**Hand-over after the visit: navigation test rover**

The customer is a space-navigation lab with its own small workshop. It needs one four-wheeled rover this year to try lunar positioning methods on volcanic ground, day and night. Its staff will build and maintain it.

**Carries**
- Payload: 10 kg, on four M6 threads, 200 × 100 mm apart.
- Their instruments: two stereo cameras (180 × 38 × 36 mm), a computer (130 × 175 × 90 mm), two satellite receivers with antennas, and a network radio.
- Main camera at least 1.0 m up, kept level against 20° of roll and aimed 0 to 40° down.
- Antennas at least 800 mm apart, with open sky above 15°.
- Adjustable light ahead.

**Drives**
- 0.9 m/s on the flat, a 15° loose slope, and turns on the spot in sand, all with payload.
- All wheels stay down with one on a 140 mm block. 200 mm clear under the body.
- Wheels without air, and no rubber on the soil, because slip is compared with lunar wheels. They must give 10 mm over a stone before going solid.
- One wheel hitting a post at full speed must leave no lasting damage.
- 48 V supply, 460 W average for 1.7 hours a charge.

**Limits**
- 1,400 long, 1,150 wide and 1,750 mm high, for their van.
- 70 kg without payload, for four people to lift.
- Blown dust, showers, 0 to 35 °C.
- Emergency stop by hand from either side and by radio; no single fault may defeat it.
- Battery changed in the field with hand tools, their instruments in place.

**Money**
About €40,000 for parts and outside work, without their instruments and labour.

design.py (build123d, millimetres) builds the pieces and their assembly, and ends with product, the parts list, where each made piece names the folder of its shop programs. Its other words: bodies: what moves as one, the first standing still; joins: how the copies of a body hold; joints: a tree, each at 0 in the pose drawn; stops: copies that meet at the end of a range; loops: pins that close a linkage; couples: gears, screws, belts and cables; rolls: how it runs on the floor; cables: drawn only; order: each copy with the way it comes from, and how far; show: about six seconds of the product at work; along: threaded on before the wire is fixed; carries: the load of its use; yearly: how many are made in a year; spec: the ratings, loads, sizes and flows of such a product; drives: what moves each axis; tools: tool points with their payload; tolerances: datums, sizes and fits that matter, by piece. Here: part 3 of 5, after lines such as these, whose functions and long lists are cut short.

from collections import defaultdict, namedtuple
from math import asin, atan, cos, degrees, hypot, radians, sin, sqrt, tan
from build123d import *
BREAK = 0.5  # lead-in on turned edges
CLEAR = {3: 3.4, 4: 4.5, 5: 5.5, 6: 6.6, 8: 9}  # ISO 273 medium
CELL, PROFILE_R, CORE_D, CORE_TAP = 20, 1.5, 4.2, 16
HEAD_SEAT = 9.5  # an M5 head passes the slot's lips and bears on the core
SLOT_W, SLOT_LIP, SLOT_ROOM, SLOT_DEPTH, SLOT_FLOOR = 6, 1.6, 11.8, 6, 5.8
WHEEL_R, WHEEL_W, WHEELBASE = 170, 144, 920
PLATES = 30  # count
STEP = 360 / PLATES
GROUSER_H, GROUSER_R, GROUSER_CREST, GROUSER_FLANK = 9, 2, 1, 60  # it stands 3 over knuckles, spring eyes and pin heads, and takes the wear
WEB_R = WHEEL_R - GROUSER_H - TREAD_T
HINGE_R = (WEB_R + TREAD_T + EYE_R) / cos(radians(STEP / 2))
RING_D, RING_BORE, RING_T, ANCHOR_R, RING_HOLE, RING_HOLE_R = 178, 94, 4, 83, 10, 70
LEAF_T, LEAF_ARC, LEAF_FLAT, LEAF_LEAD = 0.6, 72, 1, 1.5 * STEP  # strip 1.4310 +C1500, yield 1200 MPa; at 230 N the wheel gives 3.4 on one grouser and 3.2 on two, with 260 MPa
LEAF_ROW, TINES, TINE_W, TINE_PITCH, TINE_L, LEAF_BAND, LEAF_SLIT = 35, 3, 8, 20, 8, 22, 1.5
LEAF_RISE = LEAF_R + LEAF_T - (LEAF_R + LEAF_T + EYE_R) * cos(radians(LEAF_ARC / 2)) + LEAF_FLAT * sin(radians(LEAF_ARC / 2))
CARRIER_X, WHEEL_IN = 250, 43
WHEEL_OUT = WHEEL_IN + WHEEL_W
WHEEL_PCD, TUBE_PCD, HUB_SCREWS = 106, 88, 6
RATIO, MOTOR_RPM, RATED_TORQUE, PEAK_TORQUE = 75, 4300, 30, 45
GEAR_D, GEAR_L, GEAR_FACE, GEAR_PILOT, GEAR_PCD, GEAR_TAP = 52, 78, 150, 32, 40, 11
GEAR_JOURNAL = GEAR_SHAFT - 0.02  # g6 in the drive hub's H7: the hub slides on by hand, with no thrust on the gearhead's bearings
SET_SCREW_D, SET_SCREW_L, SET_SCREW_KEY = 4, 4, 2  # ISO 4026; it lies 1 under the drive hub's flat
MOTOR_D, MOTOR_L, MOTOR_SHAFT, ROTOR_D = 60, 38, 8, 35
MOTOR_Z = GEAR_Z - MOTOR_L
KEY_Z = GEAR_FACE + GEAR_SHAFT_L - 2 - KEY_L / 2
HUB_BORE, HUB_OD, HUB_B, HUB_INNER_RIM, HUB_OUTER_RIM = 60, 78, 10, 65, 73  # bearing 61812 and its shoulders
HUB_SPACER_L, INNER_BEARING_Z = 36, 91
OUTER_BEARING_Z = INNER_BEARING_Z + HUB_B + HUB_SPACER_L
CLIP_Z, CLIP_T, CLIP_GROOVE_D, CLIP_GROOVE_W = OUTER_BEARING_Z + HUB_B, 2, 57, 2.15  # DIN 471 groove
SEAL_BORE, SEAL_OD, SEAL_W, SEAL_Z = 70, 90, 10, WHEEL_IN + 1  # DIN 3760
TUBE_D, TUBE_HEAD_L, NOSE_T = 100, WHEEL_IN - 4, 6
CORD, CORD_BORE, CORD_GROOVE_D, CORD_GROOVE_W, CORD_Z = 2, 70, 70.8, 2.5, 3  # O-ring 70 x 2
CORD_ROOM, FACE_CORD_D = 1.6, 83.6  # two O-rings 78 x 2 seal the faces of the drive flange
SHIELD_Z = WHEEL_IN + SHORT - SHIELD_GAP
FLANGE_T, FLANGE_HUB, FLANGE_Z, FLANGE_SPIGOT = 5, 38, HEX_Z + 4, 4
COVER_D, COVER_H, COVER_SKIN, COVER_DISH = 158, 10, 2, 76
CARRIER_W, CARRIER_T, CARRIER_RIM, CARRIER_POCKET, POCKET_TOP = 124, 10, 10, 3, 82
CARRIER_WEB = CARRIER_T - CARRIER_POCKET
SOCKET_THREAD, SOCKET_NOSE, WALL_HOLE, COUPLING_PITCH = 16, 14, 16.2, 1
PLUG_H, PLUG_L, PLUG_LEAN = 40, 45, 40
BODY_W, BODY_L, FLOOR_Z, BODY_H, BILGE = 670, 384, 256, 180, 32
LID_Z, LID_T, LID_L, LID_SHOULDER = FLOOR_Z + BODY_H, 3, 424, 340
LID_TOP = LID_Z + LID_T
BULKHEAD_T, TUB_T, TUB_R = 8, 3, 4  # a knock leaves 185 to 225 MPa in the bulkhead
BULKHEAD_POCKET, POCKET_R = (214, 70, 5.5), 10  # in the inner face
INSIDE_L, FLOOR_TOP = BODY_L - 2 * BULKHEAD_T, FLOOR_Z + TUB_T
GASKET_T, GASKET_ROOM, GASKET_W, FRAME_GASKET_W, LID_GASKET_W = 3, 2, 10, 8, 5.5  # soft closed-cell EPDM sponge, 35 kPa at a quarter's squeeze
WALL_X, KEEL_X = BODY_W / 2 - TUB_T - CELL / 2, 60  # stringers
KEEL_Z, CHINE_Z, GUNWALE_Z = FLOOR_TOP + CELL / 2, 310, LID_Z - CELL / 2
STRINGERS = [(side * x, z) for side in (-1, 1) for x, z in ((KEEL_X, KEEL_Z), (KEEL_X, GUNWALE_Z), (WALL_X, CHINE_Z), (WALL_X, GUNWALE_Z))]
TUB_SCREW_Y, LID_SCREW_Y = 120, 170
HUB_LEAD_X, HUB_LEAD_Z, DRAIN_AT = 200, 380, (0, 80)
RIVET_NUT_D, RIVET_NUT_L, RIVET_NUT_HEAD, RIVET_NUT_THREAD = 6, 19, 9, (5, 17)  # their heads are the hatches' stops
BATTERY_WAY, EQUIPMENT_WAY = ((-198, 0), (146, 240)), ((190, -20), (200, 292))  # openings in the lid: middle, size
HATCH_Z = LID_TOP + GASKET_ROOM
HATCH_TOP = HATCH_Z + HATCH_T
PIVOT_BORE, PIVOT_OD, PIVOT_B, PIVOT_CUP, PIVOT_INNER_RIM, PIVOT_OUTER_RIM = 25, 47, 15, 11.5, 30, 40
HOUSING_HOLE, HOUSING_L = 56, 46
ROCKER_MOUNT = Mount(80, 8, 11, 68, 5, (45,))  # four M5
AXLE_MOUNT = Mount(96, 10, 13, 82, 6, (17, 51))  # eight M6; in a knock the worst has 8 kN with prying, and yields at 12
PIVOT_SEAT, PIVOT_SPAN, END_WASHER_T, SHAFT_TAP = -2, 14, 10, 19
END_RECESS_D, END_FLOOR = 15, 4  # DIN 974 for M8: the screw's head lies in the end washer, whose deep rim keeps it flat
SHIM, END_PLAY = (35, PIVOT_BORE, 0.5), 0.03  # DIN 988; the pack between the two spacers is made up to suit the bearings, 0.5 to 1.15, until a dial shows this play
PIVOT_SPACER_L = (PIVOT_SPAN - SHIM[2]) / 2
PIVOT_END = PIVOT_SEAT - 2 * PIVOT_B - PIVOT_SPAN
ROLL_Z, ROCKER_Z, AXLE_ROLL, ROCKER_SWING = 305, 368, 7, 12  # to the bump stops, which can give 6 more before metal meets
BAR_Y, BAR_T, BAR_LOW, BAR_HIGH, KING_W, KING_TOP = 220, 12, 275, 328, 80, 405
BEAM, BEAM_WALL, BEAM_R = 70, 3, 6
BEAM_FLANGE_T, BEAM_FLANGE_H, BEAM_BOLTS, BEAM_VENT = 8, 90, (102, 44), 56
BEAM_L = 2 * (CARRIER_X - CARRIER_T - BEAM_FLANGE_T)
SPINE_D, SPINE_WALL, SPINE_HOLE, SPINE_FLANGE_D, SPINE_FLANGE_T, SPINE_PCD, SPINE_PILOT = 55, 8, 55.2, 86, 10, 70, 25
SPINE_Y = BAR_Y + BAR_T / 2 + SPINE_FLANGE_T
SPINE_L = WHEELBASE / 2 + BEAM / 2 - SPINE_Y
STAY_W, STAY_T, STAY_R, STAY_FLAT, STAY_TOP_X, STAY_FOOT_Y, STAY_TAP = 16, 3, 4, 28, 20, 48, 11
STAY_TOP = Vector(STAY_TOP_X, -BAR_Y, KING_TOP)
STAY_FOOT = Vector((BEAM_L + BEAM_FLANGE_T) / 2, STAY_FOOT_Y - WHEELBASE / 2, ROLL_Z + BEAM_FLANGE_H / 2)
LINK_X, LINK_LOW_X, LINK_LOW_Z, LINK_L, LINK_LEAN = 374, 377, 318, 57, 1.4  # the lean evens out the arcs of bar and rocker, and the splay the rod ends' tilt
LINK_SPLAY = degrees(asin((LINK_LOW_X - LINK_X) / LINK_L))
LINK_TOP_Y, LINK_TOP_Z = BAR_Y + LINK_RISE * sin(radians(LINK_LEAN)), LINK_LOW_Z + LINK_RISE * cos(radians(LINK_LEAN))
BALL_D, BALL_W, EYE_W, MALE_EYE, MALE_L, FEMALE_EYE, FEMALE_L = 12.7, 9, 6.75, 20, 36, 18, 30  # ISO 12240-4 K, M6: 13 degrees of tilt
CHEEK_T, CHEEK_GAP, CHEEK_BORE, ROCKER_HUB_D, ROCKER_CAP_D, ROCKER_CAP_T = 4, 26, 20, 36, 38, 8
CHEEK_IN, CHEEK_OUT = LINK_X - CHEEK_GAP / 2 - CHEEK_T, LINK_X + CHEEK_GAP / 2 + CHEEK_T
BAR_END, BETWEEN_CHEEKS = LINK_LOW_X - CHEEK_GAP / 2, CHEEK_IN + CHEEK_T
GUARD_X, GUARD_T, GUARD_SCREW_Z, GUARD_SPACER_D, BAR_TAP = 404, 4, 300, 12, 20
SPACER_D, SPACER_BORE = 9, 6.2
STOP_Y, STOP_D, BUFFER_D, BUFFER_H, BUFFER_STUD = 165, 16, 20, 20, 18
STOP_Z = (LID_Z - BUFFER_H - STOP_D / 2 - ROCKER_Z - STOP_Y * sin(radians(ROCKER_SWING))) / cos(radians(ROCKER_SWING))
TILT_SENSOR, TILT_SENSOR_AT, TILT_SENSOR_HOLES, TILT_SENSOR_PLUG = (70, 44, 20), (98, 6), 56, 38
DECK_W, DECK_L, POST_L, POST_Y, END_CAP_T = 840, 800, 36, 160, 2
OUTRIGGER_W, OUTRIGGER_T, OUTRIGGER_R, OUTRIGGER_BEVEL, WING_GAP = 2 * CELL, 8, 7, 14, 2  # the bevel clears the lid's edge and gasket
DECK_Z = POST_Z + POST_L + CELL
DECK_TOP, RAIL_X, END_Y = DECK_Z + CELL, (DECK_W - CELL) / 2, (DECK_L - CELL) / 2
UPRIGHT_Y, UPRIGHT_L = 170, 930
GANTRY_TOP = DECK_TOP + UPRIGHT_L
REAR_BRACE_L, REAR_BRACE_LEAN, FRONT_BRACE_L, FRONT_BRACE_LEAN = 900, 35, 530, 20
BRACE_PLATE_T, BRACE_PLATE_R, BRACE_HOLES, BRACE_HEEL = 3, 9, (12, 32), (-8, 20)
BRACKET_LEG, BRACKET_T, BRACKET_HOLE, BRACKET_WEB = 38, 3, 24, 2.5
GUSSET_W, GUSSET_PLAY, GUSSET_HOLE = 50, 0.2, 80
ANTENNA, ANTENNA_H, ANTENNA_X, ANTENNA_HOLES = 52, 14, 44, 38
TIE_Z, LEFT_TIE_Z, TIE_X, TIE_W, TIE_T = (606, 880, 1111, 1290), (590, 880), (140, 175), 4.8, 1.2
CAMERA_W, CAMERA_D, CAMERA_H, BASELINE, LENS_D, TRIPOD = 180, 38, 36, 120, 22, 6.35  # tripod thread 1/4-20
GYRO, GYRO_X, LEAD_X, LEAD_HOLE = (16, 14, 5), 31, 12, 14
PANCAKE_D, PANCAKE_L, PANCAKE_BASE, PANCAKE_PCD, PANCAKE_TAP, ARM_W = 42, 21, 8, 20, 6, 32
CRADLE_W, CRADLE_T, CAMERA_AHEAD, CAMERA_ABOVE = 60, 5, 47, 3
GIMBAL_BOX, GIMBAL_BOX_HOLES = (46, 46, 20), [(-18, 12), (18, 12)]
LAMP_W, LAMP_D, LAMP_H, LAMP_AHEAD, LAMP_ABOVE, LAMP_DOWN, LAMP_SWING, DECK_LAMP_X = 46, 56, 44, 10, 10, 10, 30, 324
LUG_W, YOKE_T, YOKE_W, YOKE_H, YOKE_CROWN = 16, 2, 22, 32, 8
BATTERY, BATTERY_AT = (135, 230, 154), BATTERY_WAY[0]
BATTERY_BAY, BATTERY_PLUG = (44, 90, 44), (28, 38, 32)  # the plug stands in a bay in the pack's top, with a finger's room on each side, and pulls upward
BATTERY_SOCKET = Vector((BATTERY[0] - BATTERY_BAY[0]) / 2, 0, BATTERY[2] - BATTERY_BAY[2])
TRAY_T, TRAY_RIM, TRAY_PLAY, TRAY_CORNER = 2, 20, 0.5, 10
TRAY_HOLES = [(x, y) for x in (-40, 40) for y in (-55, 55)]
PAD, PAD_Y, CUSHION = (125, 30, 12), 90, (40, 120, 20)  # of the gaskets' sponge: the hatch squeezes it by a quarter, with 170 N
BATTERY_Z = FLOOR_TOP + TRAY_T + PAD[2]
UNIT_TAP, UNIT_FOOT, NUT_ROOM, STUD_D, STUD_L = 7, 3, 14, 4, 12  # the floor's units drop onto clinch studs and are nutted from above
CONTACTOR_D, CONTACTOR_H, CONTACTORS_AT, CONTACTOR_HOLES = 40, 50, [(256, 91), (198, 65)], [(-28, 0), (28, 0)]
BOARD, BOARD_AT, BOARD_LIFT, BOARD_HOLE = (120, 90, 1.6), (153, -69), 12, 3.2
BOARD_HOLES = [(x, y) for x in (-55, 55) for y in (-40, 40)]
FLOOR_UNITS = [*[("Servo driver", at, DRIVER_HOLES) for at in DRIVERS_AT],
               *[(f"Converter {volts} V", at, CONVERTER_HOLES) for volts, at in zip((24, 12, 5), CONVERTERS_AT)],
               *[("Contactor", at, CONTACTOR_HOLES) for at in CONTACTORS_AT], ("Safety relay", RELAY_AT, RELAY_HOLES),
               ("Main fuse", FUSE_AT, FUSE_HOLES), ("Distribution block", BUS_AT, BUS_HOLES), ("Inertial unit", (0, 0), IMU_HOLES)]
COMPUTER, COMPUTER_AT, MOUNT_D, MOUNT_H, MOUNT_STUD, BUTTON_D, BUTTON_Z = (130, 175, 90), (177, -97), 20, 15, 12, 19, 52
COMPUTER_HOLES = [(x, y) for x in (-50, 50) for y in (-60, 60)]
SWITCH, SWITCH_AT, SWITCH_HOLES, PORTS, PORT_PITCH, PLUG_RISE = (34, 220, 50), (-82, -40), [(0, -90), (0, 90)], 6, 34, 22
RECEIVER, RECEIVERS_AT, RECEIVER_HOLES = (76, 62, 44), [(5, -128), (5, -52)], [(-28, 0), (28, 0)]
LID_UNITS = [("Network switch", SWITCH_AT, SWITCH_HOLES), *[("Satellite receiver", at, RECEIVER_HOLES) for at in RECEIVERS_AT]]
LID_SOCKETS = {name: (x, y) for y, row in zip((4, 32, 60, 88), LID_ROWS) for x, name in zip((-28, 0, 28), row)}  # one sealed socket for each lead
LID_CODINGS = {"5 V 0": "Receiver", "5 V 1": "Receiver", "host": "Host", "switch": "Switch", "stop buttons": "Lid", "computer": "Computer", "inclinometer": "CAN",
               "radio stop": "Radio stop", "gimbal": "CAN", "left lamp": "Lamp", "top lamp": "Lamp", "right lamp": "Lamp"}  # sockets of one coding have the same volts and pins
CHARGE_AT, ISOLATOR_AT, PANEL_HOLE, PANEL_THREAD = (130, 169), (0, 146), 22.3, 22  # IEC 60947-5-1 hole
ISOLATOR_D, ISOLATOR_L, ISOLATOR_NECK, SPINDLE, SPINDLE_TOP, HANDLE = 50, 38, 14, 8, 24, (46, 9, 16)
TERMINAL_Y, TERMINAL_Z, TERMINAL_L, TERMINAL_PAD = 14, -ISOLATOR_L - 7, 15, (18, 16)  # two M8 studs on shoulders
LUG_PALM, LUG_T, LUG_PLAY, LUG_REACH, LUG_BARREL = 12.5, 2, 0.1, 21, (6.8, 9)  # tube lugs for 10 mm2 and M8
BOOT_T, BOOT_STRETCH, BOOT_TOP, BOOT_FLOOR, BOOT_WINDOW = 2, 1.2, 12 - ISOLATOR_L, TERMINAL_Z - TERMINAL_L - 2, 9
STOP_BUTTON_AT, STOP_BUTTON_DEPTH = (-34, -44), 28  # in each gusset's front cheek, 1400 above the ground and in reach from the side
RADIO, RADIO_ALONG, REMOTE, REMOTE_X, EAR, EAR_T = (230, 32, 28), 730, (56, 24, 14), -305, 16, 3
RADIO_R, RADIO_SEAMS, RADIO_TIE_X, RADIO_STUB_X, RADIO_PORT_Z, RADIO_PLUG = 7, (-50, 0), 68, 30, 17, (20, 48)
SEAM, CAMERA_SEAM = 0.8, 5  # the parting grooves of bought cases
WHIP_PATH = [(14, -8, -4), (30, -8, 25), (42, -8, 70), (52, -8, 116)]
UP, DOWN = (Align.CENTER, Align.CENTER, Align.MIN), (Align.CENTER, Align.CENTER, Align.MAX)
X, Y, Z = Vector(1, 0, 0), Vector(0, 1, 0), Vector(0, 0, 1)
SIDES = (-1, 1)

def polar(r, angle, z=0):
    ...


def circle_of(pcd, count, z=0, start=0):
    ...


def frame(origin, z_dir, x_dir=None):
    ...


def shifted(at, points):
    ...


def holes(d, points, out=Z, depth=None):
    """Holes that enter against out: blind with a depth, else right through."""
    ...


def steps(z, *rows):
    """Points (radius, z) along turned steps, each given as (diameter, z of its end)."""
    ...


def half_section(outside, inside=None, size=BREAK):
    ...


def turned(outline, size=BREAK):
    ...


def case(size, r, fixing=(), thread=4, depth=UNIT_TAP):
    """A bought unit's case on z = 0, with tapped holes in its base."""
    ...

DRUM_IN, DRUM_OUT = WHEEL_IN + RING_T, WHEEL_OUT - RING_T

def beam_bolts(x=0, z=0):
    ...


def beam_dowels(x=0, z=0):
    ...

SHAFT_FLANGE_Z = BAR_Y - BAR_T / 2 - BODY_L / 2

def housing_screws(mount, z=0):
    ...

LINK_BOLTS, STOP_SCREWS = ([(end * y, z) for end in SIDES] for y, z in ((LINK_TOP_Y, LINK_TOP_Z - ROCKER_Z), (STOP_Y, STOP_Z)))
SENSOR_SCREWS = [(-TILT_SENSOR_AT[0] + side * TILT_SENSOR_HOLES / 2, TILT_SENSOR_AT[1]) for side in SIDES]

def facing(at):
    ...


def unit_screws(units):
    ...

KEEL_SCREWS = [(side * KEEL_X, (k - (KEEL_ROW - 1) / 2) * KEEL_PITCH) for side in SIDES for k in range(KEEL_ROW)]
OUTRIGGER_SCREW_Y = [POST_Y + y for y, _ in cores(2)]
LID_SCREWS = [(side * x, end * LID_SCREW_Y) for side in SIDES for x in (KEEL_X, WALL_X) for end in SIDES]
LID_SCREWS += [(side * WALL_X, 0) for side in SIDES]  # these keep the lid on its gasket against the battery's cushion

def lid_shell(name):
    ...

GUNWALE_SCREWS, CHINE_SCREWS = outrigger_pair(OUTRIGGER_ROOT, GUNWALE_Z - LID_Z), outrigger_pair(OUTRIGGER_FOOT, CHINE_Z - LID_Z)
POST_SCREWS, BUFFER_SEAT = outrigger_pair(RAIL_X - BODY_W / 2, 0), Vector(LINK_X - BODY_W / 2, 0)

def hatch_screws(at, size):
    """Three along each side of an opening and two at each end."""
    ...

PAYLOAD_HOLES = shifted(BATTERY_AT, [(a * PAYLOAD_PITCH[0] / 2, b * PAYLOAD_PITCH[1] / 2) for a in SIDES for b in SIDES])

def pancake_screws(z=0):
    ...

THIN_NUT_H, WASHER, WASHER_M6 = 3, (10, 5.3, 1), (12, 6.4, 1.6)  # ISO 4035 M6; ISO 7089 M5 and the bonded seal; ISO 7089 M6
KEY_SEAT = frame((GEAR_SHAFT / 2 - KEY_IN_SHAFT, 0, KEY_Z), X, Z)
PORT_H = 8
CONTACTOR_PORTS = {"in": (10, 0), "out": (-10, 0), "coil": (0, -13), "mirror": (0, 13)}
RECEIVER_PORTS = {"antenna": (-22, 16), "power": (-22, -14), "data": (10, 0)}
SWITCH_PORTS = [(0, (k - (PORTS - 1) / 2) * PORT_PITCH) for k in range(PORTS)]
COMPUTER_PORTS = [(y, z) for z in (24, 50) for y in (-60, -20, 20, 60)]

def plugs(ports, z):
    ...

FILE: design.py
def fins(size, count, z0, z1, depth=4):
    """Cooling grooves along both sides that face x."""
    with Locations(*[(side * size[0] / 2, 0, z0 + (z1 - z0) * k / (count - 1)) for side in SIDES for k in range(count)]):
        Box(2 * depth, size[1] - 12, (z1 - z0) / (count - 1) / 2, mode=Mode.SUBTRACT)


def make_unit(size, fixing, ports, grooves=0):
    with BuildPart() as unit:  # a recess at each end leaves a foot for a stud's nut
        case(size, 3)
        if grooves:
            fins(size, grooves, UNIT_TAP + 3, size[2] - 4, 2)
        plugs(ports, size[2])
        with Locations(*[(*p, UNIT_FOOT) for p in fixing]):
            Box(NUT_ROOM, NUT_ROOM, size[2], align=UP, mode=Mode.SUBTRACT)
        holes(CLEAR[4], fixing)
    return unit.part


def make_receiver():
    with BuildPart() as receiver:
        case(RECEIVER, 3, RECEIVER_HOLES)
        fins(RECEIVER, 4, UNIT_TAP + 3, RECEIVER[2] - 4, 2)
        plugs(RECEIVER_PORTS, RECEIVER[2])
    return receiver.part


def make_contactor():
    with BuildPart() as contactor:
        case((CONTACTOR_D + 2 * NUT_ROOM, CONTACTOR_D / 2, UNIT_FOOT), 6)
        holes(CLEAR[4], CONTACTOR_HOLES)
        Cylinder(CONTACTOR_D / 2, CONTACTOR_H, align=UP)
        plugs(CONTACTOR_PORTS, CONTACTOR_H)
    return contactor.part


def make_battery():
    with BuildPart() as battery:
        Box(*BATTERY, align=UP)
        fillet(battery.edges(), 4)
        with Locations(BATTERY_SOCKET):
            Box(*BATTERY_BAY, align=UP, mode=Mode.SUBTRACT)
            Box(BATTERY_PLUG[0] - 8, BATTERY_PLUG[1] - 8, PORT_H, align=UP)
    return battery.part


def make_battery_plug():
    with BuildPart() as plug:
        case(BATTERY_PLUG, 3)
        Box(BATTERY_PLUG[0] - 8, BATTERY_PLUG[1] - 8, PORT_H, align=UP, mode=Mode.SUBTRACT)
    return plug.part


def make_control_board():
    with BuildPart() as board:
        Box(*BOARD, align=UP)
        holes(BOARD_HOLE, BOARD_HOLES)
    return board.part


def make_stop_button():
    with BuildPart() as button:
        revolve(half_section(steps(-STOP_BUTTON_DEPTH, (20, -14), (PANEL_THREAD, 0), (29.5, 11), (20, 20), (40, 33)) + [(12, 39)]), Axis.Z)
    return button.part


TERMINALS = [Vector(0, side * TERMINAL_Y, TERMINAL_Z) for side in SIDES]  # battery, load
LUGS = [frame(TERMINALS[0], -Z, X), *[frame(TERMINALS[1] - Z * LUG_T, Z * side, X) for side in SIDES]]  # the load's two lie back to back


def make_isolator():
    with BuildPart() as isolator:  # its shoulder and sealing ring lie under the lid at z = 0
        revolve(half_section(steps(-ISOLATOR_L, (ISOLATOR_D, 0), (PANEL_THREAD, ISOLATOR_NECK))), Axis.Z)
        Box(SPINDLE, SPINDLE, SPINDLE_TOP, align=UP)
        holes(4, [(0, 0, SPINDLE_TOP)], Z, UNIT_TAP)
        for lugs, terminal in enumerate(TERMINALS, 1):  # each stud stands in a channel that keeps its lugs from turning
            with Locations(terminal):
                Box(*TERMINAL_PAD, -TERMINAL_Z - ISOLATOR_L, align=UP)
                Box(*TERMINAL_PAD, lugs * LUG_T - BREAK, align=DOWN)
                Box(TERMINAL_PAD[0], LUG_PALM + LUG_PLAY, lugs * LUG_T, align=DOWN, mode=Mode.SUBTRACT)
                Cylinder(8 / 2, TERMINAL_L, align=DOWN)
    return isolator.part


def make_isolator_handle():
    with BuildPart() as handle:  # about the spindle's top
        with BuildSketch(Plane.XY.offset(-SPINDLE)):
            SlotOverall(*HANDLE[:2])
            Circle(HANDLE[1])
        extrude(amount=HANDLE[2])
        Box(SPINDLE + 0.1, SPINDLE + 0.1, SPINDLE, align=DOWN, mode=Mode.SUBTRACT)
        holes(CLEAR[4], [(0, 0)])
        holes(HEAD_SEAT, [(0, 0, UNIT_FOOT)], -Z, SPINDLE)
    return handle.part

def make_cable_lug():
    d, length = LUG_BARREL
    with BuildPart() as lug:  # drawn with the cable's strands in its barrel
        with BuildSketch():
            Circle(LUG_PALM / 2)
            half = [(0, LUG_PALM / 2), (TERMINAL_PAD[0] / 2, LUG_PALM / 2), (LUG_REACH - length / 2, 1)]
            Polygon(*[(x, -y) for x, y in half], *half[::-1], align=None)
            Circle(8.4 / 2, mode=Mode.SUBTRACT)
        extrude(amount=LUG_T)
        with Locations(frame((LUG_REACH, 0, d / 2 + 0.1), X)):
            Cylinder(d / 2, length, align=DOWN)
    return lug.part


def make_isolator_boot():
    bottom = BOOT_FLOOR - BOOT_T
    with BuildPart() as boot:  # it is stretched over the isolator's body and covers both studs; the cables leave by two slits
        revolve(half_section(steps(bottom, (ISOLATOR_D + 2 * BOOT_T, BOOT_TOP)), steps(bottom, (0, BOOT_FLOOR), (ISOLATOR_D - BOOT_STRETCH, BOOT_TOP))), Axis.Z)
        with Locations(*[p - Z * (LUG_T + BOOT_WINDOW) for p in TERMINALS]):
            Box(ISOLATOR_D, BOOT_WINDOW, ISOLATOR_L, align=(Align.MIN, Align.CENTER, Align.MIN), mode=Mode.SUBTRACT)
    return boot.part


def make_computer():
    with BuildPart() as computer:
        case(COMPUTER, 4, COMPUTER_HOLES, 6, MOUNT_STUD + 1)
        chamfer(computer.edges().group_by(Axis.Z)[-1], 1.5)
        fins(COMPUTER, 4, 64, 84)
        with Locations(*[(-COMPUTER[0] / 2, y, z) for y, z in COMPUTER_PORTS]):
            Box(2 * PLUG_RISE, 16, 10)
    return computer.part


def make_power_button():
    return turned((steps(0, (BUTTON_D, 2), (BUTTON_D - 6, 3.5)),))


def make_network_switch():
    with BuildPart() as switch:
        case(SWITCH, 3, SWITCH_HOLES)
        with Locations(*[(x, y, SWITCH[2]) for x, y in SWITCH_PORTS]):
            Box(11, 14, PLUG_RISE, align=UP)
    return switch.part


def make_link_light():
    with BuildPart() as light:
        case((6, 12, 3), 2)
    return light.part


def make_inclinometer():
    with BuildPart() as sensor:
        case(TILT_SENSOR, 4)
        with Locations(frame((0, -TILT_SENSOR[1] / 2, TILT_SENSOR[2] / 2), -Y)):
            Cylinder(7.5, TILT_SENSOR_PLUG, align=UP)  # M12 plug
        holes(CLEAR[4], [(side * TILT_SENSOR_HOLES / 2, 0) for side in SIDES])
    return sensor.part


def ear_screws(size):
    return [(side * (size[0] + EAR) / 2, 0) for side in SIDES]


def eared_case(size, r):
    with BuildPart() as unit:
        case(size, r + 1)
        fillet(unit.edges().group_by(Axis.Z)[-1], r)
        case((size[0] + 2 * EAR, EAR, EAR_T), 5)
        holes(CLEAR[5], ear_screws(size))
    return unit.part


def radio_section(inset=0):
    with BuildSketch() as section:
        with Locations((0, RADIO[2] / 2)):
            Rectangle(RADIO[1] - 2 * inset, RADIO[2] - 2 * inset)
        fillet(section.vertices().group_by(Axis.Y)[-1], RADIO_R - inset)
    return section.sketch


RADIO_PORT = Vector(-RADIO[0] / 2, 0, RADIO_PORT_Z)


def make_radio():
    with BuildPart() as radio:
        extrude(Plane.YZ * radio_section(), RADIO[0] / 2, both=True)
        for x in RADIO_SEAMS:
            extrude(Plane.YZ.offset(x) * radio_section(), SEAM, mode=Mode.SUBTRACT)
            extrude(Plane.YZ.offset(x) * radio_section(SEAM), SEAM)
        case((RADIO[0] + 2 * EAR, EAR, EAR_T), 5)
        holes(CLEAR[5], ear_screws(RADIO))
        holes(SOCKET_THREAD, [RADIO_PORT], -X, PORT_H + 3)
        with Locations(frame((RADIO_STUB_X, 0, RADIO[2] / 2), polar(1, -65))):
            Cone(4.5, 3, 102, align=UP)  # stub aerial
    return radio.part


def make_radio_plug():
    d, length = RADIO_PLUG
    return turned((steps(-PORT_H, (SOCKET_THREAD, 0), (d, length - 14)) + [(d / 4, length)],))


def make_radio_tie():
    half = [(CELL / 2, -CELL), (RADIO[1] / 2, 0), (RADIO[1] / 2, RADIO[2])]
    with BuildSketch() as loop:
        Polygon(*half, *[(-y, z) for y, z in half[::-1]], align=None)
        fillet(loop.vertices().group_by(Axis.Y)[-1], RADIO_R)
    with BuildPart() as tie:  # round the radio and its brace
        with BuildSketch(Plane.YZ):
            offset(loop.sketch, TIE_T)
            add(loop.sketch, mode=Mode.SUBTRACT)
            with Locations((0, -CELL - 3)):
                Rectangle(8, 5)
        extrude(amount=TIE_W)
    return tie.part


def make_radio_stop():
    return eared_case(REMOTE, 2)


def make_whip_aerial():
    with BuildPart() as whip:  # its foot lies on a rail's rear face at y = 0
        with Locations((6, 0, 0)):
            Box(30, EAR_T, 18, align=(Align.CENTER, Align.MAX, Align.CENTER))
        with Locations((WHIP_PATH[0][0], 0, WHIP_PATH[0][2])):
            Box(13, 15, 16, align=(Align.CENTER, Align.MAX, Align.CENTER))
        with BuildLine() as path:
            Spline(*WHIP_PATH)
        with BuildSketch(Plane(path.line @ 0, z_dir=path.line % 0)):
            Circle(4)
        sweep(path=path.line)
        holes(CLEAR[5], [(0, 0, 0)], Y)
    return whip.part


def make_satellite_antenna():
    with BuildPart() as antenna:
        case((ANTENNA, ANTENNA, ANTENNA_H), 6)
        chamfer(antenna.edges().group_by(Axis.Z)[-1], 2)
        with Locations(*[(side * ANTENNA_HOLES / 2, -side * ANTENNA_HOLES / 2, ANTENNA_H) for side in SIDES]):
            CounterBoreHole(CLEAR[3] / 2, 3.4, 3)
    return antenna.part


def make_camera():
    with BuildPart() as camera:  # it looks along y
        with BuildSketch(Plane.XZ):
            RectangleRounded(CAMERA_W, CAMERA_H, 8)
        extrude(amount=CAMERA_D / 2, both=True)
        fillet(camera.edges().group_by(Axis.Y)[0], 4)
        with BuildSketch(Plane.XZ.offset(CAMERA_SEAM - CAMERA_D / 2)):  # behind its front plate
            RectangleRounded(CAMERA_W, CAMERA_H, 8)
            RectangleRounded(CAMERA_W - 2 * SEAM, CAMERA_H - 2 * SEAM, 8 - SEAM, mode=Mode.SUBTRACT)
        extrude(amount=SEAM, mode=Mode.SUBTRACT)
        holes(LENS_D, [(side * BASELINE / 2, CAMERA_D / 2, 0) for side in SIDES], Y, 3)
        holes(TRIPOD, [(0, 0, -CAMERA_H / 2)], -Z, 7)
    return camera.part


def make_camera_lens():
    return turned(([(LENS_D / 2, -3), (LENS_D / 2, 1), (LENS_D / 2 - 2, 2.5)],), 0)


def make_thumb_screw():
    return turned((steps(-CRADLE_T - 5.5, (TRIPOD, 0), (11, 5), (22, 10)),))


def make_pancake_stator():
    with BuildPart() as stator:
        revolve(half_section(steps(0, (PANCAKE_D, PANCAKE_BASE - 0.2), (12, PANCAKE_BASE + 2), (PANCAKE_D - 8, PANCAKE_L - PANCAKE_TAP - 1))), Axis.Z)
        holes(3, pancake_screws(), -Z, PANCAKE_TAP)
    return stator.part


def make_pancake_rotor():
    with BuildPart() as rotor:
        revolve(half_section(steps(PANCAKE_BASE, (PANCAKE_D, PANCAKE_L)),
                             steps(PANCAKE_BASE, (12.06, PANCAKE_BASE + 1.9), (PANCAKE_D - 7, PANCAKE_L - PANCAKE_TAP - 0.9), (0, PANCAKE_L))), Axis.Z)
        holes(3, pancake_screws(PANCAKE_L), Z, PANCAKE_TAP)
    return rotor.part


def make_gimbal_controller():
    with BuildPart() as controller:
        case(GIMBAL_BOX, 3, GIMBAL_BOX_HOLES, 3)
    return controller.part


def make_camera_gyro():
    with BuildPart() as gyro:
        case(GYRO, 2)
    return gyro.part


def make_lamp():
    middle = LAMP_ABOVE + LAMP_H / 2
    with BuildPart() as lamp:  # about its pivot; it shines along y
        with BuildSketch(Plane.XZ.offset(-LAMP_AHEAD)):
            with Locations((0, middle)):
                RectangleRounded(LAMP_W, LAMP_H, 4)
        extrude(amount=LAMP_D / 2, both=True)
        with Locations(*[(side * LAMP_W / 2, LAMP_AHEAD - 3, middle + k * 10) for side in SIDES for k in (-1, 0, 1)]):
            Box(8, LAMP_D - 16, 5, mode=Mode.SUBTRACT)  # cooling ribs
        with Locations((0, LAMP_AHEAD + LAMP_D / 2, middle)):
            Box(LAMP_W - 8, 6, LAMP_H - 8, mode=Mode.SUBTRACT)
        with BuildSketch(Plane.YZ):
            Circle(LAMP_ABOVE - 1)
            Rectangle(2 * (LAMP_ABOVE - 1), LAMP_ABOVE, align=(Align.CENTER, Align.MIN))
        extrude(amount=LUG_W / 2, both=True)
        holes(SPACER_BORE, [(0, 0, 0)], X)
    return lamp.part


def make_lamp_lens():
    with BuildPart() as lens:
        with Locations((0, LAMP_AHEAD + LAMP_D / 2 - 1.5, LAMP_ABOVE + LAMP_H / 2)):
            Box(LAMP_W - 8, 3, LAMP_H - 8)
    return lens.part


# ================================================================ where each copy goes, and in which order
PLACES, BODIES, JOINS = defaultdict(list), defaultdict(list, body=[]), []
JOINTS, LOOPS, STOPS, COUPLES, DRIVES, TYRES, CABLES = [], [], [], [], [], [], []
HERE, FLIP, ABOUT = Location(), Rot(180, 0, 0), Rot(0, 0, 180)


def listed(vector):
    return [round(v, 4) + 0 for v in vector]


class Bench:
    """A sub-assembly: its frame, the body that it moves with, and its steps."""

    def __init__(self, name, body, place=HERE):
        self.name, self.body, self.place, self.steps = name, body, place, []

    def point(self, *p):
        return (self.place * Pos(*p)).position

    def way(self, v):
        return self.point(*v) - self.place.position

    def add(self, piece, place=HERE, body=None):
        PLACES[piece].append(self.place * place)
        BODIES[body or self.body].append(name := f"{piece}-{len(PLACES[piece])}")
        return name

    def step(self, names, way=None, travel=0, **how):
        self.steps.append({"put": list(names), **({"from": listed(self.way(way)), "travel": travel} if way is not None else {}), **how})
        return names

    def put(self, piece, places=(HERE,), way=None, travel=0, body=None, **how):
        return self.step([self.add(piece, place, body) for place in places], way, travel, **how)

    def fit(self, piece, points, out, travel=0):
        """Screws, nuts and the like, which come in along their own axis."""
        return self.put(piece, [frame(p, out) for p in points], out, travel or int(piece.rpartition("x")[2]) + 4)

    def slot_nuts(self, points, out, along):
        """Hammer nuts, dropped into the slots under these points and turned a quarter."""
        for p in points:
            self.put("Hammer nut", [frame(Vector(p) - out * SLOT_LIP, out, along)], out, 8, turn={"at": listed(self.point(*p)), "axis": listed(self.way(out)), "angle": 90})

    def take(self, other, way=None, travel=0, **how):
        self.steps += [{"group": other.name, "steps": other.steps}]
        self.step(["@" + other.name], way, travel, **how)

    def hinge(self, name, on, at, axis, **more):
        JOINTS.append({"name": name, "type": "hinge", "on": on, "moves": name, "at": listed(self.point(*at)), "axis": listed(axis), **more})


def raised(points, by):
    return [Vector(p) + by for p in points]


def join(names, other, how):
    JOINS.extend([name, other, how] for name in names)


def bearing(bench, kind, z, way, travel, seat, shaft_body, play=0):
    place = frame((0, 0, z), way, X)
    outer, _ = bench.step([bench.add(f"{kind} bearing outer", place * Pos(0, 0, -play)), bench.add(f"{kind} bearing inner", place, shaft_body)], way, travel)
    join([outer], seat, "press")


def hub_leads(end, y):
    return [(side * HUB_LEAD_X, end * y, HUB_LEAD_Z) for side in SIDES]


def build_bulkhead(end):
    bench = Bench("front bulkhead" if end > 0 else "rear bulkhead", "body")
    plate, = bench.put("Bulkhead", [frame((0, end * INSIDE_L / 2, FLOOR_Z), Y * end, X * -end)])
    join(bench.put("Tub gasket", [frame((0, end * INSIDE_L / 2, FLOOR_Z), Y * -end, X * end)], Y * -end, 10), plate, "glue")  # self-adhesive
    bench.fit("Drive socket", hub_leads(end, BODY_L / 2), Y * end, 16)
    bench.fit("Socket nut M20", hub_leads(end, INSIDE_L / 2 + BULKHEAD_POCKET[2]), Y * -end, 12)
    return bench


def build_body(rover):
    """The tub is laid against the rear gasket and the front bulkhead closes on it, so that both gaskets are pressed and not sheared."""
    rover.steps += build_bulkhead(-1).steps
    rover.put("Stringer", [frame((x, 0, z), Y, X) for x, z in STRINGERS], Y, 10)
    rover.fit("Button screw M5x20", [(x, -BODY_L / 2, z) for x, z in STRINGERS], -Y)
    seats = [(-Z, [(*p, FLOOR_TOP) for p in KEEL_SCREWS])]
    seats += [(X * side, [(side * (WALL_X + CELL / 2), end * TUB_SCREW_Y, z) for z in (CHINE_Z, GUNWALE_Z) for end in SIDES]) for side in SIDES]
    for out, points in seats:
        rover.slot_nuts(points, out, Y)
    for side in SIDES:
        rover.slot_nuts([(side * (WALL_X + CELL / 2), end * y, z) for z in (CHINE_Z, GUNWALE_Z) for end in SIDES for y in OUTRIGGER_SCREW_Y], X * side, Y)
    bench = Bench("tub", "body")
    tub, = bench.put("Tub", [Pos(0, 0, FLOOR_Z)])
    join(bench.put("Clinch stud", [Pos(*p, FLOOR_Z) for p in unit_screws(FLOOR_UNITS)], -Z, STUD_L + 2), tub, "press")
    bench.fit("Drain plug", [(*DRAIN_AT, FLOOR_Z)], -Z, 12)
    bench.fit("Gland nut", [(*DRAIN_AT, FLOOR_TOP)], Z, 8)
    rover.take(bench, path=[[0, GASKET_T, 0], [0, 0, -BODY_H - 5]])
    rover.take(build_bulkhead(1), Y, 20)
    rover.fit("Button screw M5x20", [(x, BODY_L / 2, z) for x, z in STRINGERS], Y)
    for out, points in seats:
        rover.fit("Button screw M5x8", raised(points, out * TUB_T), out)


def build_outrigger(rover, side, end):
    place = frame((side * BODY_W / 2, end * POST_Y, LID_Z), Y * -side, X * side)
    bench, wall = Bench(f"{'front' if end > 0 else 'rear'} {'right' if side > 0 else 'left'} outrigger", "body", place), Bench("", "body", place)
    bench.put("Outrigger")
    bench.put("Post", [frame((RAIL_X - BODY_W / 2, OUTRIGGER_T + POST_L / 2), Y, Z)], Y, 10)
    bench.fit("Button screw M5x20", POST_SCREWS, -Y)
    buffer, _ = bench.step([bench.add(piece, frame(BUFFER_SEAT, Y)) for piece in ("Bump stop", "Bump stop stud")], -Y, BUFFER_STUD + 4)
    bench.fit("Lock nut M6", [BUFFER_SEAT + Y * OUTRIGGER_T], Y, 18)
    wall.take(bench, X, 10)
    wall.fit("Countersunk screw M5x25", GUNWALE_SCREWS, X)
    wall.fit("Button screw M5x12", CHINE_SCREWS, X)
    rover.steps += wall.steps
    return buffer


def build_cartridge(rover, place, moving, mount):
    bench = Bench(f"{moving} cartridge", "body", place)
    housing, = bench.put("Axle housing" if mount is AXLE_MOUNT else "Pivot housing")
    bearing(bench, "Pivot", PIVOT_SEAT - PIVOT_B, Z, 30, housing, moving)
    join(bench.put("Pivot seal", [Pos(0, 0, mount.flange_t - BREAK) * FLIP], Z, 10), housing, "press")
    for piece, z in (("Pivot inner spacer", PIVOT_SPACER_L + SHIM[2]), ("Pivot shim", PIVOT_SPACER_L), ("Pivot inner spacer", 0)):
        bench.put(piece, [Pos(0, 0, PIVOT_END + PIVOT_B + z)], -Z, 50, moving)
    bearing(bench, "Pivot", PIVOT_END + PIVOT_B, -Z, 22, housing, moving, END_PLAY)
    wall = Bench("", "body", place)
    wall.take(bench, Z, HOUSING_L + 5)
    if mount is AXLE_MOUNT:
        wall.fit("Washer M6", housing_screws(mount, -BULKHEAD_T), -Z, HOUSING_L)
        wall.fit("Cap screw M6x20", housing_screws(mount, -BULKHEAD_T - WASHER_M6[2]), -Z, HOUSING_L + 20)
    else:
        wall.fit("Cap screw M5x10", housing_screws(mount, -TUB_T), -Z, HOUSING_L + 20)
    rover.steps += wall.steps


def hang(rover, bench, place):
    """Slides an axle or a rocker into its cartridge and secures the shaft from inside the body."""
    inside = Bench("", bench.body, place)
    rover.take(bench, inside.way(Z), 100)
    inside.put("End washer", [Pos(0, 0, PIVOT_END) * FLIP], -Z, 10)
    inside.fit("Cap screw M8x20", [(0, 0, PIVOT_END - END_FLOOR)], -Z, 30)
    rover.steps += inside.steps


def build_drive(name, axle, place, lean):
    bench = Bench(f"{name} drive", axle, place)
    tube, = bench.put("Drive tube")
    stator, rotor, output, *_ = bench.step([bench.add("Motor stator"), bench.add("Motor rotor", body=f"{name} rotor"), bench.add("Planet carrier", body=name),
                                            *[bench.add(piece) for piece in ("Gearhead case", "Motor case", "Motor brake", "Motor encoder")]], -Z, 190)
    bench.fit("Cap screw M5x16", circle_of(GEAR_PCD, 4, GEAR_FACE + NOSE_T), Z)
    join(bench.put("Parallel key", [KEY_SEAT], X, 5, name), output, "press")
    bench.put("Drive hub", way=Z, travel=32, body=name)
    bench.put("Set screw M4x4", [frame((0, GEAR_JOURNAL / 2 + SET_SCREW_L, KEY_Z), Y)], Y, 10, name)  # with medium-strength thread lock
    join(bench.put("Wear sleeve", [Pos(0, 0, SHIELD_Z)], Z, 150), tube, "press")
    lid = Bench(f"{name} cap", axle, place)
    lid.put("Tube cap")
    lid.put("O-ring", [Pos(0, 0, CORD_Z + CORD_GROOVE_W / 2)], Z, 8)
    lid.fit("Hub socket", [(0, 0, -CARRIER_WEB)], -Z, 12)
    bench.take(lid, -Z, 12)
    bench.put("Wheel carrier", [Pos(0, 0, -CARRIER_T)], -Z, 20)
    bench.fit("Cap screw M6x20", circle_of(TUBE_PCD, HUB_SCREWS, -CARRIER_WEB), -Z)
    bench.put("Hub plug", [frame((0, 0, -CARRIER_WEB), -Z, polar(1, lean))], -Z, 14)
    bench.hinge(name, axle, (0, 0, WHEEL_IN + WHEEL_W / 2), -X)
    bench.hinge(f"{name} rotor", axle, (0, 0, MOTOR_Z + MOTOR_L / 2), -X)
    COUPLES.append({"follows": f"{name} rotor", "drive": name, "ratio": RATIO, "between": [rotor, output], "unit": True})
    DRIVES.append({"joint": name, "by": [stator, rotor], "rated": RATED_TORQUE, "peak": PEAK_TORQUE, "speed": MOTOR_RPM * 6 / RATIO, "brake": True})
    return bench, tube


def build_wheel(name, axle, place):
    bench = Bench(name, name, place)
    middle = WHEEL_IN + WHEEL_W / 2
    drum, = bench.put("Hub drum")
    bearing(bench, "Hub", INNER_BEARING_Z + HUB_B, -Z, 62, drum, axle)
    bench.put("Hub inner spacer", [Pos(0, 0, INNER_BEARING_Z + HUB_B)], Z, 90, axle)
    bearing(bench, "Hub", OUTER_BEARING_Z, Z, 55, drum, axle)
    join(bench.put("Lip seal", [Pos(0, 0, SEAL_Z)], -Z, 14), drum, "press")
    bench.put("Anchor ring", [Pos(0, 0, WHEEL_IN)], -Z, 8)
    bench.fit("Button screw M5x12", circle_of(WHEEL_PCD, HUB_SCREWS, WHEEL_IN), -Z)
    stop = Bench(f"{name} stop", name, place)
    spoked, = stop.put("Middle ring", [Pos(0, 0, middle - RING_T / 2)])
    join(stop.put("Buffer tyre", [Pos(0, 0, middle)], in_place="wound"), spoked, "glue")
    bench.take(stop, Z, WHEEL_W)  # the lacing jig holds it and the springs until the pins are in
    ring, = bench.put("Anchor ring", [Pos(0, 0, DRUM_OUT)], Z, 8)
    for hand in SIDES:  # the two rows lean opposite ways, so that they carry torque in both directions
        for hinge in [(k + 0.5) * STEP for k in range(PLATES)]:
            root, tip = polar(ANCHOR_R, hinge - hand * LEAF_LEAD), polar(HINGE_R, hinge)
            bench.put("Leaf spring", [frame((root + tip) / 2 + Z * (middle + hand * LEAF_ROW), Z * hand, tip - root) * Pos(0, -LEAF_RISE)], polar(1, hinge + hand * 10), 30)
    join(bench.put("Wheel pin", [Pos(p) for p in circle_of(2 * ANCHOR_R, PLATES, middle)], Z, WHEEL_W + 6), ring, "stake")
    plates = [bench.put("Tread plate", [Rot(0, 0, k * STEP - 90) * Pos(0, WEB_R + GROUSER_H, middle)], polar(1, k * STEP), 10)[0] for k in range(PLATES)]
    for pin, plate in zip(bench.put("Wheel pin", [Pos(p) for p in circle_of(2 * HINGE_R, PLATES, middle, STEP / 2)], Z, WHEEL_W + 6), plates):
        join([pin], plate, "stake")
    TYRES.append([name, *plates])
    return bench


def close_hub(rover, name, axle, place, tube):
    bench = Bench("", name, place)
    join(bench.put("Retaining ring", [Pos(0, 0, CLIP_Z)], Z, 45, axle), tube, "snap")
    bench.put("Face O-ring", [Pos(0, 0, WHEEL_OUT - CORD_ROOM / 2)], Z, 8)
    bench.put("Drive flange", way=Z, travel=36)
    bench.put("Face O-ring", [Pos(0, 0, WHEEL_OUT + FLANGE_T + CORD_ROOM / 2)], Z, 8)
    bench.put("Hub cover", [Pos(0, 0, WHEEL_OUT)], Z, 10)
    bench.fit("Countersunk screw M5x25", circle_of(WHEEL_PCD, HUB_SCREWS, WHEEL_OUT + COVER_H), Z)
    rover.steps += bench.steps


def hub_frame(side):
    return frame((side * CARRIER_X, -WHEELBASE / 2, WHEEL_R), X * side, Z)


def build_axle(rover, end, turn):
    """The rear axle; the front one is the same, turned about."""
    axle = f"{end} axle"
    pivot = frame((0, -BODY_L / 2, ROLL_Z), -Y, X)
    build_cartridge(rover, turn * pivot, axle, AXLE_MOUNT)
    bench = Bench(axle, axle, turn)
    beam, = bench.put("Axle beam", [frame((0, -WHEELBASE / 2, ROLL_Z), Y, X)])
    flanges = [bench.put("Beam flange", [frame((side * BEAM_L / 2, -WHEELBASE / 2, ROLL_Z), X * side, Z)], X * side, 10)[0] for side in SIDES]
    spine, = bench.put("Spine", [frame((0, -SPINE_Y, ROLL_Z), -Y, X)], Y, BEAM + 5)
    join([*flanges, spine], beam, "weld")  # TIG fillets
    join(bench.put("Spine plug", [frame((0, -SPINE_Y - SPINE_L, ROLL_Z), Y, X)], -Y, 10), spine, "weld")
    join(bench.put("Spine flange", [frame((0, -SPINE_Y, ROLL_Z), Y, X)], Y, 10), spine, "weld")
    for side, flange in zip(SIDES, flanges):  # the flanges are faced and reamed after welding
        join(bench.put("Dowel", [hub_frame(side) * Pos(*p) for p in beam_dowels(ROLL_Z - WHEEL_R, -CARRIER_T - BEAM_FLANGE_T)], X * side, 12), flange, "press")
    bench.put("Cross bar", [pivot * Pos(0, 0, SHAFT_FLANGE_Z)], Y, 10)
    bench.put("Axle shaft", [pivot], Y, 25)
    bench.fit("Countersunk screw M6x30", [(pivot * Pos(p)).position for p in circle_of(SPINE_PCD, 6, AXLE_MOUNT.neck)], Y)
    for side in SIDES:
        top, foot = (Vector(side * p.X, p.Y, p.Z) for p in (STAY_TOP, STAY_FOOT))
        along = Vector(foot.X - top.X, foot.Y - top.Y).normalized()
        bench.put("Stay", [frame(top - along * STAY_W / 2, along.cross(Z), along)], Z, 10)
        bench.fit("Button screw M4x12", raised([top, foot], Z * STAY_T), Z)
    bench.hinge(axle, "body", (0, 20 - BODY_L / 2, ROLL_Z), Y, **({"range": [-AXLE_ROLL, AXLE_ROLL]} if end == "rear" else {}))
    hang(rover, bench, turn * pivot)
    for side in SIDES:
        name, place, out = f"{end} {'left' if bench.way(X * side).X < 0 else 'right'} wheel", turn * hub_frame(side), bench.way(X * side)
        drive, tube = build_drive(name, axle, place, -side * PLUG_LEAN)
        rover.take(drive, out, 45)
        bolts = Bench("", axle, place)
        bolts.fit("Cap screw M8x30", beam_bolts(ROLL_Z - WHEEL_R), Z)
        bolts.fit("Lock nut M8", beam_bolts(ROLL_Z - WHEEL_R, -CARRIER_T - BEAM_FLANGE_T), -Z, 16)
        rover.steps += bolts.steps
        rover.take(build_wheel(name, axle, place), out, 150)
        close_hub(rover, name, axle, place, tube)


def build_rocker(rover, side, turn):
    """The right rocker with its two links; the left one is the same, turned about."""
    rocker = f"{side} rocker"
    pivot = frame((BODY_W / 2, 0, ROCKER_Z), X, Y)
    across = lambda x, y=0, z=ROCKER_Z: frame((x, y, z), X, Y)
    build_cartridge(rover, turn * pivot, rocker, ROCKER_MOUNT)
    bench = Bench(rocker, rocker, turn)
    bench.hinge(rocker, "body", (BODY_W / 2 - 20, 0, ROCKER_Z), X)
    bench.put("Rocker shaft", [pivot])
    bench.put("Rocker cheek", [across(CHEEK_IN)], X, 40)
    bench.put("Rocker hub", [across(BETWEEN_CHEEKS)], X, 36)
    sleeves = bench.put("Stop sleeve", [across(BETWEEN_CHEEKS, end * STOP_Y, ROCKER_Z + STOP_Z) for end in SIDES], X, 10)
    bench.put("Ball spacer", [across(BETWEEN_CHEEKS, end * LINK_TOP_Y, LINK_TOP_Z) for end in SIDES], X, 10)
    ends = {end: "front" if bench.way(Y * end).Y > 0 else "rear" for end in SIDES}
    for end, where in ends.items():
        name, axle = f"{where} {side} link", f"{where} axle"
        link = Bench(name, name, turn * Pos(LINK_LOW_X, end * BAR_Y, LINK_LOW_Z) * Rot(-end * LINK_LEAN, -LINK_SPLAY, 90))
        link.step([link.add("Rod end", FLIP), link.add("Rod end ball", Rot(LINK_SPLAY, 0, 0), axle)])
        link.put("Thin nut M6", [Pos(0, 0, LINK_L - FEMALE_L - THIN_NUT_H)], Z, 15)
        link.step([link.add("Female rod end", Pos(0, 0, LINK_L)), link.add("Female rod end ball", Pos(0, 0, LINK_L) * Rot(LINK_SPLAY, 0, 0), rocker)], Z, 12)
        bench.take(link, X, 10)
        JOINTS.append({"name": name, "type": "ball", "on": axle, "moves": name, "at": listed(link.point(0, 0, 0)), "axis": listed(link.way(Z))})
        LOOPS.append({"between": [name, rocker], "type": "ball", "at": listed(link.point(0, 0, LINK_L)), "axis": listed(X)})
    bench.put("Ball spacer", [across(LINK_X + BALL_W / 2, end * LINK_TOP_Y, LINK_TOP_Z) for end in SIDES], X, 10)
    bench.put("Rocker cheek", [across(CHEEK_OUT - CHEEK_T)], X, 10)
    bench.put("Rocker cap", [across(CHEEK_OUT)], X, 10)
    bench.fit("Countersunk screw M8x25", [(CHEEK_OUT + ROCKER_CAP_T, 0, ROCKER_Z)], X)
    bench.fit("Button screw M6x45", [(CHEEK_OUT, y, ROCKER_Z + z) for y, z in LINK_BOLTS], X)
    bench.fit("Lock nut M6", [(CHEEK_IN, y, ROCKER_Z + z) for y, z in LINK_BOLTS], -X, 14)
    for x, out in ((CHEEK_OUT, X), (CHEEK_IN, -X)):
        bench.fit("Button screw M6x16", [(x, y, ROCKER_Z + z) for y, z in STOP_SCREWS], out)
    if side == "left":
        bench.put("Inclinometer", [across(CHEEK_OUT, -TILT_SENSOR_AT[0], ROCKER_Z + TILT_SENSOR_AT[1])], X, 10)
        bench.fit("Cap screw M4x25", [(CHEEK_OUT + TILT_SENSOR[2], y, ROCKER_Z + z) for y, z in SENSOR_SCREWS], X)
    hang(rover, bench, turn * pivot)
    for end, where in ends.items():
        tip = Bench("", f"{where} axle", turn)
        tip.put("Ball spacer", [across(BAR_END, end * BAR_Y, LINK_LOW_Z)], Y * end, 16)
        tip.put("Link spacer", [across(LINK_LOW_X + BALL_W / 2, end * BAR_Y, LINK_LOW_Z)], X, 10)
        tip.put("Guard spacer", [across(BAR_END, end * BAR_Y, GUARD_SCREW_Z)], X, 42)
        tip.put("Guard plate", [frame((GUARD_X + GUARD_T * (end < 0), end * BAR_Y, LINK_LOW_Z), X * end, Y * end)], X, 10)
        tip.fit("Cap screw M6x60", [(GUARD_X + GUARD_T, end * BAR_Y, LINK_LOW_Z)], X)
        tip.fit("Button screw M6x60", [(GUARD_X + GUARD_T, end * BAR_Y, GUARD_SCREW_Z)], X)
        rover.steps += tip.steps
    return sleeves

def build_electrics(rover):
    tray, = rover.put("Battery tray", [Pos(*BATTERY_AT, FLOOR_TOP)], Z, BODY_H)
    rover.fit("Button screw M4x12", [(*p, FLOOR_Z) for p in shifted(BATTERY_AT, TRAY_HOLES)], -Z)
    rover.fit("Lock nut M4", [(*p, FLOOR_TOP + TRAY_T) for p in shifted(BATTERY_AT, TRAY_HOLES)], Z, BODY_H)
    join(rover.put("Battery pad", [Pos(*p, FLOOR_TOP + TRAY_T) for p in shifted(BATTERY_AT, [(0, -PAD_Y), (0, PAD_Y)])], Z, BODY_H), tray, "glue")  # self-adhesive
    for piece, at, _ in FLOOR_UNITS:
        rover.put(piece, [Pos(*at, FLOOR_TOP) * facing(at)], Z, BODY_H)
    rover.fit("Lock nut M4", [(*p, FLOOR_TOP + UNIT_FOOT) for p in unit_screws(FLOOR_UNITS)], Z, BODY_H)
    posts = shifted(BOARD_AT, BOARD_HOLES)
    rover.put("Standoff M3", [Pos(*p, FLOOR_TOP) for p in posts], Z, 60)
    rover.fit("Button screw M3x8", [(*p, FLOOR_Z) for p in posts], -Z)
    for end in SIDES:
        rover.fit("Drive plug", hub_leads(end, BODY_L / 2), Y * end, 14)


def rubber_mounts(bench, kind, places, way, travel):
    """Bonded rubber with a stud plate at each end."""
    for place in places:
        bench.step([bench.add(f"{kind} {part}", place) for part in ("lower plate", "rubber", "upper plate")], way, travel)


def fit_isolator(lid):
    bench = Bench("", "body", Pos(*ISOLATOR_AT, LID_Z))
    isolator, = bench.put("Isolator", way=-Z, travel=SPINDLE_TOP + 4)
    bench.fit("Panel nut", [Z * LID_T], Z, SPINDLE_TOP)
    bench.put("Isolator handle", [Pos(0, 0, SPINDLE_TOP)], Z, 12)
    bench.fit("Button screw M4x8", [Z * (SPINDLE_TOP + UNIT_FOOT)], Z)
    for place in (LUGS[0], LUGS[2], LUGS[1]):
        bench.put("Cable lug", [place], -Z, 25)
    bench.fit("Lock nut M8", [p - Z * lugs * LUG_T for lugs, p in enumerate(TERMINALS, 1)], -Z, 16)
    join(bench.put("Isolator boot", way=-Z, travel=40), isolator, "press")
    lid.steps += bench.steps


def build_lid(rover):
    bench = Bench("lid", "body")
    lid, = bench.put("Lid", [Pos(0, 0, LID_Z)])
    join(bench.fit("Rivet nut M4", [(*p, LID_TOP) for way in (BATTERY_WAY, EQUIPMENT_WAY) for p in hatch_screws(*way)], Z, RIVET_NUT_L + 2), lid, "press")
    join(bench.put("Lid gasket", [Pos(0, 0, LID_Z - GASKET_T)], -Z, RIVET_NUT_L), lid, "glue")  # self-adhesive
    for name, at in LID_SOCKETS.items():
        bench.put(f"{LID_CODINGS[name]} socket", [frame((*at, LID_Z), -Z, X)], -Z, 14)
        bench.fit(lid_shell(name).nut, [(*at, LID_TOP)], Z, 10)
    fit_isolator(bench)
    bench.fit("Charging socket", [(*CHARGE_AT, LID_TOP)], Z, 12)
    bench.fit("Gland nut", [(*CHARGE_AT, LID_Z)], -Z, 8)
    bench.step([bench.add("Network switch", Pos(*SWITCH_AT, LID_TOP)), *[bench.add("Link light", Pos(x - 11, y, LID_TOP + SWITCH[2])) for x, y in shifted(SWITCH_AT, SWITCH_PORTS)]], Z, 10)
    bench.put("Satellite receiver", [Pos(*at, LID_TOP) for at in RECEIVERS_AT], Z, 60)
    bench.fit("Button screw M4x8", [(*p, LID_Z) for p in unit_screws(LID_UNITS)], -Z)
    rover.slot_nuts([(*p, LID_Z) for p in LID_SCREWS], Z, Y)
    rover.take(bench, Z, 120)
    rover.fit("Sealing washer M5", [(*p, LID_TOP) for p in LID_SCREWS], Z, 8)
    rover.fit("Button screw M5x8", [(*p, LID_TOP + WASHER[2]) for p in LID_SCREWS], Z)
    for name, at in LID_SOCKETS.items():
        rover.put(f"{LID_CODINGS[name]} plug", [Pos(*at, LID_Z + lid_shell(name).face)], Z, 12)


def close_hatches(rover):
    """Board and battery go in last, through the lid's openings, as they do when they are changed. The hatches' screws take hold before the foam is pressed."""
    rover.put("Control board", [Pos(*BOARD_AT, FLOOR_TOP + BOARD_LIFT)], Z, BODY_H + 10)
    rover.fit("Button screw M3x6", [(*p, FLOOR_TOP + BOARD_LIFT + BOARD[2]) for p in shifted(BOARD_AT, BOARD_HOLES)], Z, BODY_H + 10)
    battery, = rover.put("Battery", [Pos(*BATTERY_AT, BATTERY_Z)], Z, BODY_H + 10)
    join(rover.put("Battery plug", [Pos(*BATTERY_AT, BATTERY_Z) * Pos(BATTERY_SOCKET)], Z, 70), battery, "press")
    left = Bench("battery hatch", "body")
    plate, = left.put("Battery hatch", [Pos(0, 0, HATCH_Z)])
    join(left.fit("Payload nut M6", [(*p, HATCH_Z) for p in PAYLOAD_HOLES], -Z, 5), plate, "press")
    join(left.put("Battery gasket", [Pos(*BATTERY_AT, HATCH_Z - GASKET_T)], -Z, 15), plate, "glue")  # self-adhesive
    join(left.put("Battery cushion", [Pos(*BATTERY_AT, HATCH_Z - CUSHION[2])], -Z, 15), plate, "glue")  # self-adhesive
    right = Bench("equipment hatch", "body")
    computer = Pos(*COMPUTER_AT, HATCH_TOP + MOUNT_H)
    right.step([right.add("Computer", computer), right.add("Power button", computer * frame((0, -COMPUTER[1] / 2, BUTTON_Z), -Y))])
    rubber_mounts(right, "Mount", [computer * Pos(*p, -MOUNT_H) for p in COMPUTER_HOLES], -Z, 16)
    plate, = right.put("Equipment hatch", [Pos(0, 0, HATCH_Z)], -Z, 16)
    right.fit("Lock nut M6", [(*p, HATCH_Z) for p in shifted(COMPUTER_AT, COMPUTER_HOLES)], -Z, 12)
    join(right.put("Equipment gasket", [Pos(*EQUIPMENT_WAY[0], HATCH_Z - GASKET_T)], -Z, 15), plate, "glue")  # self-adhesive
    for bench, way in ((left, BATTERY_WAY), (right, EQUIPMENT_WAY)):
        rover.take(bench, Z, 120)
        rover.fit("Button screw M4x20", [(*p, HATCH_TOP) for p in hatch_screws(*way)], Z, 120)


def corner_bracket(bench, corner, along, up):
    seats = [(corner + along * BRACKET_HOLE, up, along), (corner + up * BRACKET_HOLE, along, up)]
    for point, out, slot in seats:
        bench.slot_nuts([point], out, slot)
    bench.put("Corner bracket", [frame(corner, up, along)], X * (1 if corner.X > 0 else -1), 25)
    for point, out, _ in seats:
        bench.fit("Button screw M5x8", [point + out * BRACKET_T], out)


def brace_line(end):
    """Foot (y, z), direction and length of a front or rear brace; the heels of its plates lie over the slots of rail and upright."""
    length, lean = (FRONT_BRACE_L, FRONT_BRACE_LEAN) if end > 0 else (REAR_BRACE_L, REAR_BRACE_LEAN)
    s, c = sin(radians(lean)), cos(radians(lean))
    back, aside = -BRACE_HEEL[0], BRACE_HEEL[1]
    return Vector(0, UPRIGHT_Y + end * (CELL / 2 + back * s + aside * c + length * s), DECK_Z + CELL / 2 + back * c + aside * s), Vector(0, -end * s, c), length


def build_brace(rover, side, end):
    foot, along, length = brace_line(end)
    out, under = X * side, along.cross(X) * -end
    rover.put("Front brace" if end > 0 else "Rear brace", [frame(foot + out * RAIL_X + along * length / 2, along, X)], out, 25)
    for tip, inward in ((foot, along), (foot + along * length, -along)):
        tip += out * DECK_W / 2
        on_brace, heel = [tip + inward * u for u in BRACE_HOLES], tip + inward * BRACE_HEEL[0] + under * BRACE_HEEL[1]
        rover.slot_nuts(on_brace, out, along)
        rover.slot_nuts([heel], out, Y if inward == along else Z)
        normal = inward.cross(under)
        rover.put("Brace plate", [frame(tip + out * BRACE_PLATE_T * (normal.dot(out) < 0), normal, inward)], out, 10)
        rover.fit("Button screw M5x8", raised([*on_brace, heel], out * BRACE_PLATE_T), out)


def stop_button_seat(side):
    return Vector(side * (RAIL_X + STOP_BUTTON_AT[0]), UPRIGHT_Y + GUSSET_W / 2, GANTRY_TOP + STOP_BUTTON_AT[1])
